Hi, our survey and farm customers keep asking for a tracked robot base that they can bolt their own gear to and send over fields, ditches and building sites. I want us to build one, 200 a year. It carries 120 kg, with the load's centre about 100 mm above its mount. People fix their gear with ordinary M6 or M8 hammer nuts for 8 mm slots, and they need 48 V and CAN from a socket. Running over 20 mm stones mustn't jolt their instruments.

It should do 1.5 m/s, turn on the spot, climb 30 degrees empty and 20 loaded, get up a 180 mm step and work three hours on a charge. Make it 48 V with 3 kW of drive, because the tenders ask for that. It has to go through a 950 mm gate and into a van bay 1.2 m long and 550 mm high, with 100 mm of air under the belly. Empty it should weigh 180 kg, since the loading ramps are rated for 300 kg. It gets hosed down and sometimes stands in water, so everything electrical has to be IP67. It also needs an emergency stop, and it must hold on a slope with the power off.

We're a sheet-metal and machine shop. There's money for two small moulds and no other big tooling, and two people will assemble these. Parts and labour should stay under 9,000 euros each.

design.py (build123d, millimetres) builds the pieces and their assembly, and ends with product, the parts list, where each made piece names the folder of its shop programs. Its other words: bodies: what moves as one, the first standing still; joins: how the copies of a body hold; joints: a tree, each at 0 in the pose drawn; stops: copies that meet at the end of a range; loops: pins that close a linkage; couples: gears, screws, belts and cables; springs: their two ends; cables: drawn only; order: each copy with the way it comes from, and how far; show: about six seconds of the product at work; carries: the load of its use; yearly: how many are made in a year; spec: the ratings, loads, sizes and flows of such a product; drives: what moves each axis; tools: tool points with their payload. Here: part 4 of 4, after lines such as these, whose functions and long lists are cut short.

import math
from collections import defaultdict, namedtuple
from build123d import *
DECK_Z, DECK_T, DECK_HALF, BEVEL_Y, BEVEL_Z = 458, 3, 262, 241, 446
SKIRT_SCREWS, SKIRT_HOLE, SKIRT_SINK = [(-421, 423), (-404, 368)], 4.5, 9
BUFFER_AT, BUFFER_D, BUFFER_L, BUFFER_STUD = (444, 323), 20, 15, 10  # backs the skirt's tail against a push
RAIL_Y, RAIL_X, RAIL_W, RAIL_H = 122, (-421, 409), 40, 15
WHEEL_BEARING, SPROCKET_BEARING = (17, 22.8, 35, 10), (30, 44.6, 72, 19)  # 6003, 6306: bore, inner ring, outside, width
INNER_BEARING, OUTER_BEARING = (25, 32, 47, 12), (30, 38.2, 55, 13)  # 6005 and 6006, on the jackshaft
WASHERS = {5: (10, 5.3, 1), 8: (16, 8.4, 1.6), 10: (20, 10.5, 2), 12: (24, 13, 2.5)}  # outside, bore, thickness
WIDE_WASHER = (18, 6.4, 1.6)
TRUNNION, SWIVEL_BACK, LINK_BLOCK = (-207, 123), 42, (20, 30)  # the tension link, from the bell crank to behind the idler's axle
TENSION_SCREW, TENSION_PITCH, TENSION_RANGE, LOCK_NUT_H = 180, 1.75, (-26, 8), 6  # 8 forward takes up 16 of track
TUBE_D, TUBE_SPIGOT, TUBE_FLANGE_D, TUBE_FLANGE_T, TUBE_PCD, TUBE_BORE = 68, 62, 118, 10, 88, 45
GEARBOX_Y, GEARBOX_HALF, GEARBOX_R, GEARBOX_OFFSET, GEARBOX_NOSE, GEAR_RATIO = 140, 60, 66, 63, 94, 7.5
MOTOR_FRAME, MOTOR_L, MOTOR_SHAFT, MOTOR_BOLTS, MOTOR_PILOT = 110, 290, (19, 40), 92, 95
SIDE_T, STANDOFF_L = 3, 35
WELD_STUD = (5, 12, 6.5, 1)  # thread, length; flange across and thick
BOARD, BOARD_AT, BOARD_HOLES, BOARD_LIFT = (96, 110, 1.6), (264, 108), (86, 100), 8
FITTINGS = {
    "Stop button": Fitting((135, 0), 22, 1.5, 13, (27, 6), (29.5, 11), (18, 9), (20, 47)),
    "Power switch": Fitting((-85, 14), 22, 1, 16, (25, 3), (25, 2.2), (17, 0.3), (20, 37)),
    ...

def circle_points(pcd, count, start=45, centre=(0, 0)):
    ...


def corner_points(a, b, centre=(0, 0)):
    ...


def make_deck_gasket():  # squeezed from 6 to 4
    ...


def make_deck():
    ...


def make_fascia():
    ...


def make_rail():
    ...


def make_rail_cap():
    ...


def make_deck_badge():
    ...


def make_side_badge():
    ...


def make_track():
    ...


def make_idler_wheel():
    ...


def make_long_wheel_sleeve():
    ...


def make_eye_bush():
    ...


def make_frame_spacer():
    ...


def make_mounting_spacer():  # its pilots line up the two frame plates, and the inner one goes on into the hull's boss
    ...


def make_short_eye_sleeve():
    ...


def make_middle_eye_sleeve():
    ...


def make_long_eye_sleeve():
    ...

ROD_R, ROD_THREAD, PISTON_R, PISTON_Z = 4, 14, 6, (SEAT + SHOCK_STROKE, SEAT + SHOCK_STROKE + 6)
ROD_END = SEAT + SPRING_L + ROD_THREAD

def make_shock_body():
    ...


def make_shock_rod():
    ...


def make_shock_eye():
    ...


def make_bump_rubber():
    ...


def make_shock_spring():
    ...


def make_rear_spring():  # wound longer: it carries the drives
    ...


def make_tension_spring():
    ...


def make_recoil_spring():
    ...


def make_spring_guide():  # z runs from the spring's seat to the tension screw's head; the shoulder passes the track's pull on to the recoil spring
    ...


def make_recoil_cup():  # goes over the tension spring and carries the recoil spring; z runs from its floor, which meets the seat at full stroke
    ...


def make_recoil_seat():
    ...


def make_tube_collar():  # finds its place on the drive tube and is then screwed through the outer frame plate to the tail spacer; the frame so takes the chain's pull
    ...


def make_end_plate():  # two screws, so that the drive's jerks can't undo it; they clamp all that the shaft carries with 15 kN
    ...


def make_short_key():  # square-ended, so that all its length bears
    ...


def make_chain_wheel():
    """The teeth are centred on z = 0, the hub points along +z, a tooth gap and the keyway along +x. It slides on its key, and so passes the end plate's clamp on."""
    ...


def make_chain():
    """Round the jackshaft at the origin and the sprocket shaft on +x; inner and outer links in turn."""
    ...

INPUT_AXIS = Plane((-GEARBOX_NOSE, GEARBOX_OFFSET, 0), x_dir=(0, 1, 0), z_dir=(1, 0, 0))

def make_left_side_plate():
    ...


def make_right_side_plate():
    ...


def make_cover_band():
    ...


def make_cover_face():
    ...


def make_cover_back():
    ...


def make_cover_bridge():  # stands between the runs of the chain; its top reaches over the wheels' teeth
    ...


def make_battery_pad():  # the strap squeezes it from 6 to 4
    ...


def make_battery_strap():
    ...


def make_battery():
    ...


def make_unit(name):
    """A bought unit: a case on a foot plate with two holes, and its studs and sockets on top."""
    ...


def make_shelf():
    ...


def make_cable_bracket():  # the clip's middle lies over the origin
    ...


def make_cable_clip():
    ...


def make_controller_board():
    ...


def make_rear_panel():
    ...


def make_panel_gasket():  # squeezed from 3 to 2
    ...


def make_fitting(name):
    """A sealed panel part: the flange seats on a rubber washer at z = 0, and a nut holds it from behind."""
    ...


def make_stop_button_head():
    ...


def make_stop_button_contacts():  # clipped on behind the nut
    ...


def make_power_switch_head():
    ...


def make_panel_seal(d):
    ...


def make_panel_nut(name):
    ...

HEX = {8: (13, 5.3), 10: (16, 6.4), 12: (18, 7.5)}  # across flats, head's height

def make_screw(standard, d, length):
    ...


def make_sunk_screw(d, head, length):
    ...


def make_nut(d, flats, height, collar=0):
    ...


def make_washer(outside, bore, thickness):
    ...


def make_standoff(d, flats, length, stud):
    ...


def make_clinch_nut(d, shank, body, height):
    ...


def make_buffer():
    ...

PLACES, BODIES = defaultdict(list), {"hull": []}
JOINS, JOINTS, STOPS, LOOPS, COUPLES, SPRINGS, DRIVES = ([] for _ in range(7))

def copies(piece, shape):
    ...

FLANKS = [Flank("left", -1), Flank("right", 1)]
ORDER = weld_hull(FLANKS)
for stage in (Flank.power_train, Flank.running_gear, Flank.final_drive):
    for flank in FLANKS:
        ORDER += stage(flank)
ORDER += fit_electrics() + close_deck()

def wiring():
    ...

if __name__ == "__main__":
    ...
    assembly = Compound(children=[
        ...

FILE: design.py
        *copies("Tension screw", make_screw("ISO4762", 12, TENSION_SCREW)),  # Tension screw
        *copies("Spring guide", make_spring_guide()),  # Spring guide
        *copies("Tension spring", make_tension_spring()),  # Tension spring
        *copies("Recoil cup", make_recoil_cup()),  # Recoil cup
        *copies("Recoil spring", make_recoil_spring()),  # Recoil spring
        *copies("Recoil seat", make_recoil_seat()),  # Recoil seat
        *copies("Thin nut M12", make_nut(12, 18, LOCK_NUT_H)),  # Thin nut M12
        *copies("Frame spacer", make_frame_spacer()),  # Frame spacer
        *copies("Mounting spacer", make_mounting_spacer()),  # Mounting spacer
        *copies("Bolt M10x100", make_screw("ISO4014", 10, 100)),  # Bolt M10x100
        *copies("Bolt M10x130", make_screw("ISO4014", 10, 130)),  # Bolt M10x130
        *copies("Lock nut M10", make_nut(10, 16, 8.4, 3)),  # Lock nut M10
        *copies("Short eye sleeve", make_short_eye_sleeve()),  # Short eye sleeve
        *copies("Middle eye sleeve", make_middle_eye_sleeve()),  # Middle eye sleeve
        *copies("Shock body", make_shock_body()),  # Shock body
        *copies("Shock rod", make_shock_rod()),  # Shock rod
        *copies("Shock spring", make_shock_spring()),  # Shock spring
        *copies("Rear spring", make_rear_spring()),  # Rear spring
        *copies("Bump rubber", make_bump_rubber()),  # Bump rubber
        *copies("Eye bush", make_eye_bush()),  # Eye bush
        *copies("Shock eye", make_shock_eye()),  # Shock eye
        *copies("Washer M10", make_washer(*WASHERS[10])),  # Washer M10
        *copies("Bolt M10x160", make_screw("ISO4014", 10, 160)),  # Bolt M10x160
        *copies("Long eye sleeve", make_long_eye_sleeve()),  # Long eye sleeve
        *copies("Idler wheel", make_idler_wheel()),  # Idler wheel
        *copies("Washer M12", make_washer(*WASHERS[12])),  # Washer M12
        *copies("Bolt M12x170", make_screw("ISO4014", 12, 170)),  # Bolt M12x170
        *copies("Long wheel sleeve", make_long_wheel_sleeve()),  # Long wheel sleeve
        *copies("Cap screw M12x120", make_screw("ISO4762", 12, 120)),  # Cap screw M12x120
        *copies("Tube collar", make_tube_collar()),  # Tube collar
        *copies("Wide washer M6", make_washer(*WIDE_WASHER)),  # Wide washer M6
        *copies("Cap screw M6x16", make_screw("ISO4762", 6, 16)),  # Cap screw M6x16
        *copies("Track", make_track()),  # Track
        *copies("Standoff M6x35", make_standoff(6, 10, STANDOFF_L, 10)),  # Standoff M6x35
        *copies("Cover back", make_cover_back()),  # Cover back
        *copies("Chain wheel", make_chain_wheel()),  # Chain wheel
        *copies("Short key", make_short_key()),  # Short key
        *copies("End plate", make_end_plate()),  # End plate
        *copies("Button screw M5x12", make_screw("ISO7380", 5, 12)),  # Button screw M5x12
        *copies("Cover bridge", make_cover_bridge()),  # Cover bridge
        *copies("Cap screw M6x25", make_screw("ISO4762", 6, 25)),  # Cap screw M6x25
        *copies("Chain", make_chain()),  # Chain
        *copies("Cover band", make_cover_band()),  # Cover band
        *copies("Cover face", make_cover_face()),  # Cover face
        *copies("Left side plate", make_left_side_plate()),  # Left side plate
        *copies("Side badge", make_side_badge()),  # Side badge
        *copies("Button screw M6x10", make_screw("ISO7380", 6, 10)),  # Button screw M6x10
        *copies("Button screw M6x12", make_screw("ISO7380", 6, 12)),  # Button screw M6x12
        *copies("Right side plate", make_right_side_plate()),  # Right side plate
        *copies("Battery pad", make_battery_pad()),  # Battery pad
        *copies("Battery", make_battery()),  # Battery
        *copies("Battery strap", make_battery_strap()),  # Battery strap
        *copies("Shelf", make_shelf()),  # Shelf
        *copies("Cap screw M4x8", make_screw("ISO4762", 4, 8)),  # Cap screw M4x8
        *copies("Servo driver", make_unit("Servo driver")),  # Servo driver
        *copies("Brake resistor", make_unit("Brake resistor")),  # Brake resistor
        *copies("Washer M5", make_washer(*WASHERS[5])),  # Washer M5
        *copies("Lock nut M5", make_nut(5, 8, 4.7, 1.5)),  # Lock nut M5
        *copies("Converter", make_unit("Converter")),  # Converter
        *copies("Contactor", make_unit("Contactor")),  # Contactor
        *copies("Fuse holder", make_unit("Fuse holder")),  # Fuse holder
        *copies("Minus post", make_unit("Minus post")),  # Minus post
        *copies("Receiver", make_unit("Receiver")),  # Receiver
        *copies("Standoff M3x8", make_standoff(3, 5.5, BOARD_LIFT, 6)),  # Standoff M3x8
        *copies("Controller board", make_controller_board()),  # Controller board
        *copies("Cap screw M3x6", make_screw("ISO4762", 3, 6)),  # Cap screw M3x6
        *copies("Cable bracket", make_cable_bracket()),  # Cable bracket
        *copies("Clinch nut M4", make_clinch_nut(4, 5.4, 7.9, 2)),  # Clinch nut M4
        *copies("Cable clip", make_cable_clip()),  # Cable clip
        *copies("Button screw M4x8", make_screw("ISO7380", 4, 8)),  # Button screw M4x8
        *copies("Rear panel", make_rear_panel()),  # Rear panel
        *copies("Stop button", make_fitting("Stop button")),  # Stop button
        *copies("Stop button head", make_stop_button_head()),  # Stop button head
        *copies("Panel seal 22", make_panel_seal(22)),  # Panel seal 22
        *copies("Panel nut M22x1.5", make_panel_nut("Stop button")),  # Panel nut M22x1.5
        *copies("Stop button contacts", make_stop_button_contacts()),  # Stop button contacts
        *copies("Power switch", make_fitting("Power switch")),  # Power switch
        *copies("Power switch head", make_power_switch_head()),  # Power switch head
        *copies("Panel nut M22x1", make_panel_nut("Power switch")),  # Panel nut M22x1
        *copies("Battery display", make_fitting("Battery display")),  # Battery display
        *copies("Panel seal 52", make_panel_seal(52)),  # Panel seal 52
        *copies("Panel nut M52x2", make_panel_nut("Battery display")),  # Panel nut M52x2
        *copies("User socket", make_fitting("User socket")),  # User socket
        *copies("Panel seal 20", make_panel_seal(20)),  # Panel seal 20
        *copies("Panel nut M20x1", make_panel_nut("User socket")),  # Panel nut M20x1
        *copies("Charge socket", make_fitting("Charge socket")),  # Charge socket
        *copies("Panel seal 24", make_panel_seal(24)),  # Panel seal 24
        *copies("Panel nut M24x1.5", make_panel_nut("Charge socket")),  # Panel nut M24x1.5
        *copies("Driver debug port", make_fitting("Driver debug port")),  # Driver debug port
        *copies("Panel seal 16", make_panel_seal(16)),  # Panel seal 16
        *copies("Panel nut M16x1.5", make_panel_nut("Driver debug port")),  # Panel nut M16x1.5
        *copies("Controller debug port", make_fitting("Controller debug port")),  # Controller debug port
        *copies("Antenna", make_fitting("Antenna")),  # Antenna
        *copies("Panel seal 12", make_panel_seal(12)),  # Panel seal 12
        *copies("Panel nut M12x1.5", make_panel_nut("Antenna")),  # Panel nut M12x1.5
        *copies("Pressure vent", make_fitting("Pressure vent")),  # Pressure vent
        *copies("Panel gasket", make_panel_gasket()),  # Panel gasket
        *copies("Deck", make_deck()),  # Deck
        *copies("Fascia", make_fascia()),  # Fascia
        *copies("Sunk screw M4x8", make_sunk_screw(4, SKIRT_SINK, 8)),  # Sunk screw M4x8
        *copies("Buffer", make_buffer()),  # Buffer
        *copies("Deck gasket", make_deck_gasket()),  # Deck gasket
        *copies("Rail", make_rail()),  # Rail
        *copies("Rail cap", make_rail_cap()),  # Rail cap
        *copies("Deck badge", make_deck_badge()),  # Deck badge
        *copies("Button screw M6x16", make_screw("ISO7380", 6, 16)),  # Button screw M6x16
    ])


# ================================================================ the product
def made(material, finish, *names, **more):
    return {name: {"folder": name.lower().replace(" ", "_"), "material": material, "finish": finish, **more} for name in names}


def bought(what, material, finish, grams, **more):
    return {"bought": what, "material": material, "finish": finish, "grams": grams, **more}


def thread(male, d, pitch, start, end):
    return {"male": male, "d": d, "pitch": pitch, "from": list(start), "to": list(end)}


def plain_bolt(d, pitch, length):  # its unthreaded shank bears in the plates and sleeves
    threaded, (flats, height) = 2 * d + (6 if length <= 125 else 12), HEX[d]
    grams = round(0.00785 * (0.76 * d ** 2 * length + 0.85 * flats ** 2 * height))
    return bought(f"hexagon head bolt ISO 4014 M{d} x {length}, 8.8", "steel", ZINC, grams, threads=[thread(True, d, pitch, (0, 0, threaded - length), (0, 0, -length))])


PALE, BLACK, ZINC = "#e0e1e2 paint", "blackened steel", "zinc steel"
STANDARDS = {"Bolt": "ISO4017", "Cap screw": "ISO4762", "Button screw": "ISO7380", "Sunk screw": "ISO10642", "Lock nut": "ISO7040", "Thin nut": "ISO4035", "Clinch nut": "CLINCH", "Washer": "ISO7089"}
SHOCK = "oil damper for a coil-over shock absorber, body 17, rod 8 with M8 end, stroke 31, with rebound buffer"
GEARBOX = "right-angle hypoid gearbox size 63, 7.5:1, hollow output 25, input 19"
MOTOR = "brushless servo motor 48 V 1500 W 1500 rpm, 110 frame, encoder 2500 lines, winding thermistor, spring brake 24 V 16 N m"
DRY_RUNNING = "filled pa6 with solid lubricant"
BONDED = "bonded seal M8, 8.7 x 14 x 1, nitrile, 400 bar"
PORT = ("circular connector M12 A, 4 pins, panel, front mount, 250 V, 4 A", "brass", "nickel", 21)
PANEL_PARTS = {  # the sockets are sealed also without their plugs
    "Stop button": ("emergency stop button 22 mm, 40 mm head, twist release, 2 NC, 24 V 6 A, IP67", "PA6", "yellow plastic", 14),
    "Power switch": ("panel push button 22 mm, latching, flush, 5 A, IP67", "stainless steel 304", "stainless steel", 29),
    "Battery display": ("battery gauge 52 mm, 48 V, IP67", "PC", "black plastic", 60),
    "User socket": ("circular panel socket M20, 4 female contacts, 60 V 10 A, IP67", "brass", "nickel", 22),
    "Charge socket": ("circular panel socket M24, 4 female contacts, 60 V 20 A, IP67", "brass", "nickel", 35),
    "Driver debug port": PORT,
    "Controller debug port": PORT,
    "Antenna": ("stub antenna 2.4 GHz, bulkhead M12, IP67", "ABS", "black plastic", 15),
    "Pressure vent": ("membrane vent plug M12, IP67", "PA6", "black plastic", 4),
}

product = {
    "name": "Bunker Pro tracked robot chassis",
    "yearly": 200,
    "pieces": {
        **made("mild steel S235", PALE, "Hull belly", "Hull rib", "Deck boss", "Panel boss", "Battery tray", "Battery strap"),
        **made("structural steel S355", PALE, "Hull wall", "Wall doubler", "Mounting boss", "Hull rim", "Rim bar", "Rim ledge"),
        **made("aluminium 5052-H32", PALE, "Deck", "Left side plate", "Right side plate", "Cover band", "Cover face"),
        **made("aluminium 5052-H32", "#3a3a3c paint", "Fascia", "Rear panel", "Cover back"),
        **made("aluminium 5052-H32", "aluminium", "Shelf", "Cable bracket"),
        **made("aluminium 6063-T6", "aluminium", "Rail"),
        **made("aluminium 5052-H32", "#3a3a3c aluminium", "Cup lever"),
        **made("aluminium 6061-T6", "aluminium", "Cover bridge", "Drive tube", "Tube collar"),
        **made("aluminium 6061-T6", "#3a3a3c aluminium", "Drive disc", "Wheel hub", "Bearing cup", "Tail spacer", "Fork tie", "Lever tie"),
        **made("PA12", "#3a3a3c plastic", "Rail cap"),
        **made("PA6-GF30", "#3a3a3c plastic", "Idler wheel", "Road wheel"),
        **made("acrylic", "#3a3a3c plastic", "Deck badge", "Side badge"),
        **made("foam", "black rubber", "Deck gasket", "Panel gasket", "Battery pad"),  # closed-cell EPDM sponge
        # The running gear is plated black, not painted: no soft coat lies in its bolts' clamp.
        **made("structural steel S355", BLACK, "Frame plate", "Mirrored frame plate", "Arm plate", "Bogie plate", "Crank plate", "Sprocket flange", "Sprocket hub"),
        **made("wear steel 450 HB", BLACK, "Sprocket segment"),
        **made("free-cutting steel 11SMnPb30", ZINC, "Wheel sleeve", "Long wheel sleeve", "Frame spacer", "Mounting spacer", "Recoil cup"),
        **made("free-cutting steel 11SMnPb30", BLACK, "Crank spacer", "Idler spacer"),
        **made("stainless steel 303", "stainless steel", "Frame sleeve", "Wide arm sleeve", "Narrow arm sleeve", "Short eye sleeve", "Middle eye sleeve", "Long eye sleeve", "Swivel block", "Spring guide"),
        **made("stainless steel 303", "stainless steel", "Tension block", threads=[thread(False, 12, TENSION_PITCH, (-LINK_BLOCK[0] / 2, 0, 0), (LINK_BLOCK[0] / 2, 0, 0))]),
        **made("acetal (POM)", "black plastic", "Idler slide", "Bogie spacer"),
        **made("structural steel S355", ZINC, "End plate", "Recoil seat"),
        **made("alloy steel 42CrMo4", "steel", "Sprocket shaft", "Jackshaft"),
        **made("stainless steel 420", "stainless steel", "Seal runner"),
        **made("structural steel S355", BLACK, "Narrow arm tie", "Wide arm tie"),
        **made("FR4", "green", "Controller board"),
        "Track": bought("endless rubber track 150 x 59.5 x 38, with steel cord and cores", "rubber", "#333335 rubber", 8500),
        "Shock body": bought(SHOCK, "aluminium", "aluminium", 60),
        "Shock rod": bought(SHOCK, "steel", "chrome", 25, threads=[thread(True, 8, 1.25, (0, 0, ROD_END), (0, 0, ROD_END - ROD_THREAD))]),
        "Shock eye": bought("rod eye M8 with spring seat, bore 18, for the damper", "aluminium", "aluminium", 24, threads=[thread(False, 8, 1.25, (0, 0, ROD_END), (0, 0, ROD_END - ROD_THREAD))]),
        "Bump rubber": bought("bump stop 15 x 16 for a rod of 8, cellular polyurethane", "foam", "#d8c890 rubber", 1),
        **made("spring steel", "#c8c8c8 paint", "Shock spring", "Rear spring", "Tension spring", "Recoil spring"),
        "Pivot bush": bought("flanged plain bush 16 x 18 x 6, flange 24, plastic", DRY_RUNNING, "dark grey plastic", 0.7),
        "Eye bush": bought("plain bush 16 x 18 x 15, plastic", DRY_RUNNING, "dark grey plastic", 1.1),
        "Tension screw": bought("socket head cap screw M12 x 180, fully threaded, 8.8", "steel", ZINC, 150, threads=[thread(True, 12, TENSION_PITCH, (0, 0, 0), (0, 0, -TENSION_SCREW))]),
        "Gearbox case": bought(GEARBOX, "aluminium", "#8c96a0 paint", 3700, threads=[
            *[thread(False, 8, 1.25, (*p, k * GEARBOX_HALF), (*p, k * (GEARBOX_HALF - 18))) for p in circle_points(TUBE_PCD, 4) for k in (-1, 1)],
            *[thread(False, 8, 1.25, INPUT_AXIS.from_local_coords((*p, 0)), INPUT_AXIS.from_local_coords((*p, 16))) for p in corner_points(MOTOR_BOLTS, MOTOR_BOLTS)]]),
        "Gearbox output": bought(GEARBOX, "steel", "steel", 1600),
        "Gearbox input": bought(GEARBOX, "steel", "steel", 700),
        "Gearbox cap": bought(GEARBOX, "PP", "black plastic", 8),
        "Motor stator": bought(MOTOR, "aluminium", "black paint", 8200),
        "Motor rotor": bought(MOTOR, "steel", "steel", 2800),
        "Heat pad": bought("thermal gap pad 200 x 50 x 6, 3 W/m K, self-adhesive", "silicone", "grey rubber", 150),
        "Chain": bought("sealed O-ring roller chain 530, greased for life, 36 pitches of 15.875, 35 kN", "steel", "steel", 680),
        "Chain wheel": bought("sprocket ANSI 50, 16 teeth, hardened, hub 60, finished bore 30, keyway 8", "steel C45", "steel", 530),
        "Long key": bought("parallel key DIN6885 A 8 x 7 x 70, steel C45", "steel C45", "bright steel", 30),
        "Hub key": bought("parallel key DIN6885 A 8 x 7 x 45, steel C45", "steel C45", "bright steel", 19),
        "Disc key": bought("parallel key DIN6885 A 8 x 7 x 20, steel C45", "steel C45", "bright steel", 8),
        "Short key": bought("square-ended parallel key DIN6885 B 8 x 7 x 22, steel C45", "steel C45", "bright steel", 10),
        **{f"Stop pin {length}": bought(f"hardened dowel pin 10 m6 x {length}, steel, ISO 8734", "bearing steel 100Cr6", "bright steel", round(0.61 * length)) for length in (55, 70)},
        "Circlip": bought("bore circlip DIN 472 55 x 2, groove 58 x 2.15", "spring steel", "blackened spring steel", 9, flexible=True),
        "Cup circlip": bought("shaft circlip DIN 471 90 x 3, groove 86.5 x 3.15", "spring steel", "blackened spring steel", 43, flexible=True),
        "Shaft seal": bought("rotary shaft seal 35 x 55 x 8, type AS, nbr", "rubber", "black rubber", 22),
        "O-ring": {"bought": "ORING 104x2.5"},
        "Bonded seal ring": bought(BONDED, "steel", ZINC, 0.5),
        "Bonded seal lip": bought(BONDED, "rubber NBR", "black rubber", 0.04),
        **{f"Bearing {size} {ring} ring": {"bought": f"BEARING {size}", "finish": "stainless steel"} for size in (6003, 6005) for ring in ("inner", "outer")},  # all 2RS, greased for life, clearance C3
        **{f"Bearing {size} {ring} ring": bought(f"deep groove ball bearing {size}-2RS C3, {d} x {outside} x {width}", "bearing steel 100Cr6", "stainless steel", grams)
           for size, (d, _, outside, width), weights in ((6006, OUTER_BEARING, (40, 75)), (6306, SPROCKET_BEARING, (120, 230))) for ring, grams in zip(("inner", "outer"), weights)},
        "Wide washer M6": bought("plain washer, large series, ISO 7093 M6, 18 x 6.4 x 1.6", "steel", ZINC, 2.8),
        "Weld stud": bought("weld stud M5 x 12, ISO 13918 PT, steel 4.8, copper plated", "mild steel S235", "copper plated steel", 1.7, threads=[thread(True, 5, 0.8, (0, 0, 2), (0, 0, WELD_STUD[1]))]),
        # Screws in tapped holes are set with medium thread locker. The sleeves bear their bolts' torque: 30 N m on M10, 40 N m on the wheels' M12.
        **{name: {"bought": f"{STANDARDS[kind]} {size}", "finish": ZINC} for name in PLACES for kind, _, size in [name.rpartition(" ")] if kind in STANDARDS},
        **{f"Bolt M{d}x{length}": plain_bolt(d, pitch, length) for d, pitch, lengths in ((8, 1.25, [110]), (10, 1.5, [100, 130, 160]), (12, 1.75, [60, 170])) for length in lengths},

        **{f"Standoff M{d}x{length}": bought(f"male-female hexagon standoff M{d} x {length} + {stud}, steel", "steel", ZINC, grams,
                                             threads=[thread(True, d, pitch, (0, 0, 0), (0, 0, -stud)), thread(False, d, pitch, (0, 0, length), (0, 0, length - 2 * d))])
           for d, pitch, length, stud, grams in ((6, 1, STANDOFF_L, 10, 24), (3, 0.5, BOARD_LIFT, 6, 1.5))},
        "Battery": bought("lithium battery pack 48 V 60 Ah with BMS protection, thermistors, on/off input and fused charge port, 100 A, 250 A peak", "steel", "#2f4f7f paint", 21000),
        "Servo driver": bought("servo driver 48 V, 40 A rated, 120 A peak, CAN, encoder and thermistor inputs, brake chopper, safe torque off", "aluminium", "black paint", 800),
        "Brake resistor": bought("aluminium-housed braking resistor 5 ohm 200 W, with thermal cut-out", "aluminium", "aluminium", 450),
        "Converter": bought("DC/DC converter 48 V to 24 V 5 A 120 W, fused", "aluminium", "aluminium", 300),
        "Contactor": bought("DC contactor 48 V 150 A with precharge resistor and auxiliary contact, coil 24 V", "PBT", "black plastic", 350),
        "Fuse holder": bought("bolt-down fuse holder with fuse 100 A 58 V and two fused taps", "PBT", "red plastic", 80),
        "Minus post": bought("insulated terminal post M6 with two taps, 150 A", "PBT", "black plastic", 40),
        "Receiver": bought("radio receiver 2.4 GHz, 5 V, S.BUS", "ABS", "grey plastic", 20),
        "Buffer": bought("rubber buffer 20 x 15 with a steel stud M6 x 10", "rubber", "black rubber", 10, threads=[thread(True, 6, 1, (0, 0, 0), (0, 0, -BUFFER_STUD))]),
        "Cable clip": bought("nylon P-clip 12 mm, 10 wide, M4, black", "PA6", "black plastic", 1, flexible=True),
        **{name: bought(*PANEL_PARTS[name], threads=[thread(True, f.d, f.pitch, (0, 0, 0), (0, 0, -f.threaded))]) for name, f in FITTINGS.items()},
        "Stop button head": bought(PANEL_PARTS["Stop button"][0], "PA6", "red plastic", 14),
        "Stop button contacts": bought(PANEL_PARTS["Stop button"][0], "PA6", "grey plastic", 28),
        "Power switch head": bought(*PANEL_PARTS["Power switch"][:3], 5),
        **{f"Panel nut M{f.d}x{f.pitch}": bought(f"panel nut M{f.d} x {f.pitch}", "brass", "nickel", round(0.0085 * f.nut[1] * (0.866 * f.nut[0] ** 2 - 0.785 * f.d ** 2), 1), threads=[thread(False, f.d, f.pitch, (0, 0, 0), (0, 0, f.nut[1]))])
           for f in FITTINGS.values()},
        **{f"Panel seal {f.d}": bought(f"flat sealing washer {f.d} x 1, EPDM", "rubber EPDM", "black rubber", 0.5) for f in FITTINGS.values()},
    },
    "bodies": BODIES,
    "joins": JOINS,
    "joints": JOINTS,
    "stops": STOPS,
    "loops": LOOPS,
    "couples": COUPLES,
    "springs": SPRINGS,
    "drives": DRIVES,
    "tools": [{"on": "Rail-1", "at": [0, 0, DECK_Z + RAIL_H], "payload_kg": 120}],
    "carries": [{"on": ["Rail-1", "Rail-2"], "newtons": 1180}],
    # 48 V, 100 A: battery (its BMS cuts out) - fuse - contactor, with precharge - both drivers; 16 mm2 as far as the contactor and the minus post, then 10 mm2.
    # The power switch works the BMS's on/off input, so that nothing outside the pack is live when it is off. The charge socket feeds the BMS, 15 A.
    # 48 V taps of the fuse holder: 10 A to the user socket; 5 A to the converter and the battery display.
    # 24 V, 5 A: converter - controller board - stop button (normally closed) - contactor coil, 0.3 A, and both brakes, 0.7 A each, switched by the board's three MOSFETs and quenched at 20 V.
    # 5 V, 0.5 A and 3.3 V, 0.1 A: regulators on the board, for its processor, its gate driver, its two CAN transceivers and the receiver.
    # Each motor, 39 A rated and 115 A peak, has its driver (orange, three single leads of 10 mm2); its encoder, Hall sensors and thermistor go to that driver (green), its brake to the board (grey).
    # Above 56 V each driver's chopper turns up to 630 W of braking into its resistor (white, 2 x 1.5 mm2), also with the pack full or the contactor open; the controller then slows the robot.
    # CAN, 500 kbit/s (violet), has two channels. The inner one: board - right driver - left driver, and board - BMS. The other goes only to the user socket, and the processor passes on what it accepts.
    # That one's transceiver stands 60 V, behind suppressor diodes and self-resetting fuses. The socket's four contacts take 48 V, minus, CAN high and CAN low; the converter has a common minus, so the CAN lead has no ground core.
    # The stop button has two channels (yellow, four cores): one drops the contactor and lets the brakes close; the other takes 24 V from the drivers' safe torque off, by the fourth core of their CAN cable.
    # The contactor's auxiliary contact reports to the board by the coil's cable; if it stays closed, the robot doesn't start again.
    # Heat: drivers, resistors, gearboxes and motors all lie against the steel walls. Three hours on a charge mean 960 W in and 240 W lost, which warms the bay by about 20 K.
    # Rated power, with 1 kW lost, is good for 15 minutes; then the thermistors in motors, drivers and pack make the controller take the current back.
    "cables": wiring(),  # the heavy leads end in booted ring lugs, all others in latching, keyed plugs
    "order": ORDER,
    "show": [{"move": {"left drive": 720, "right drive": 720}, "seconds": 2, "steady": True},
             *[{"move": {f"{f.side} {name}": value for f in FLANKS for name, value in {**pose, "swivel.slide": 0, "recoil": 0}.items()}, "seconds": 0.5} for pose in (
                 {"bell crank": 6}, {"bell crank": 0, "front arm": 9, "front bogie": 9}, {"front arm": 0, "front bogie": 0, "rear arm": 9, "rear bogie": 9}, {"rear arm": 0, "rear bogie": 0})],
             {"move": {"left drive": 0, "right drive": 1440}, "seconds": 2, "steady": True}],
    "spec": {"size": [1064, 845, 473], "grams": 180000, "volts": 48, "watts": 3000, "ip": 67},
}
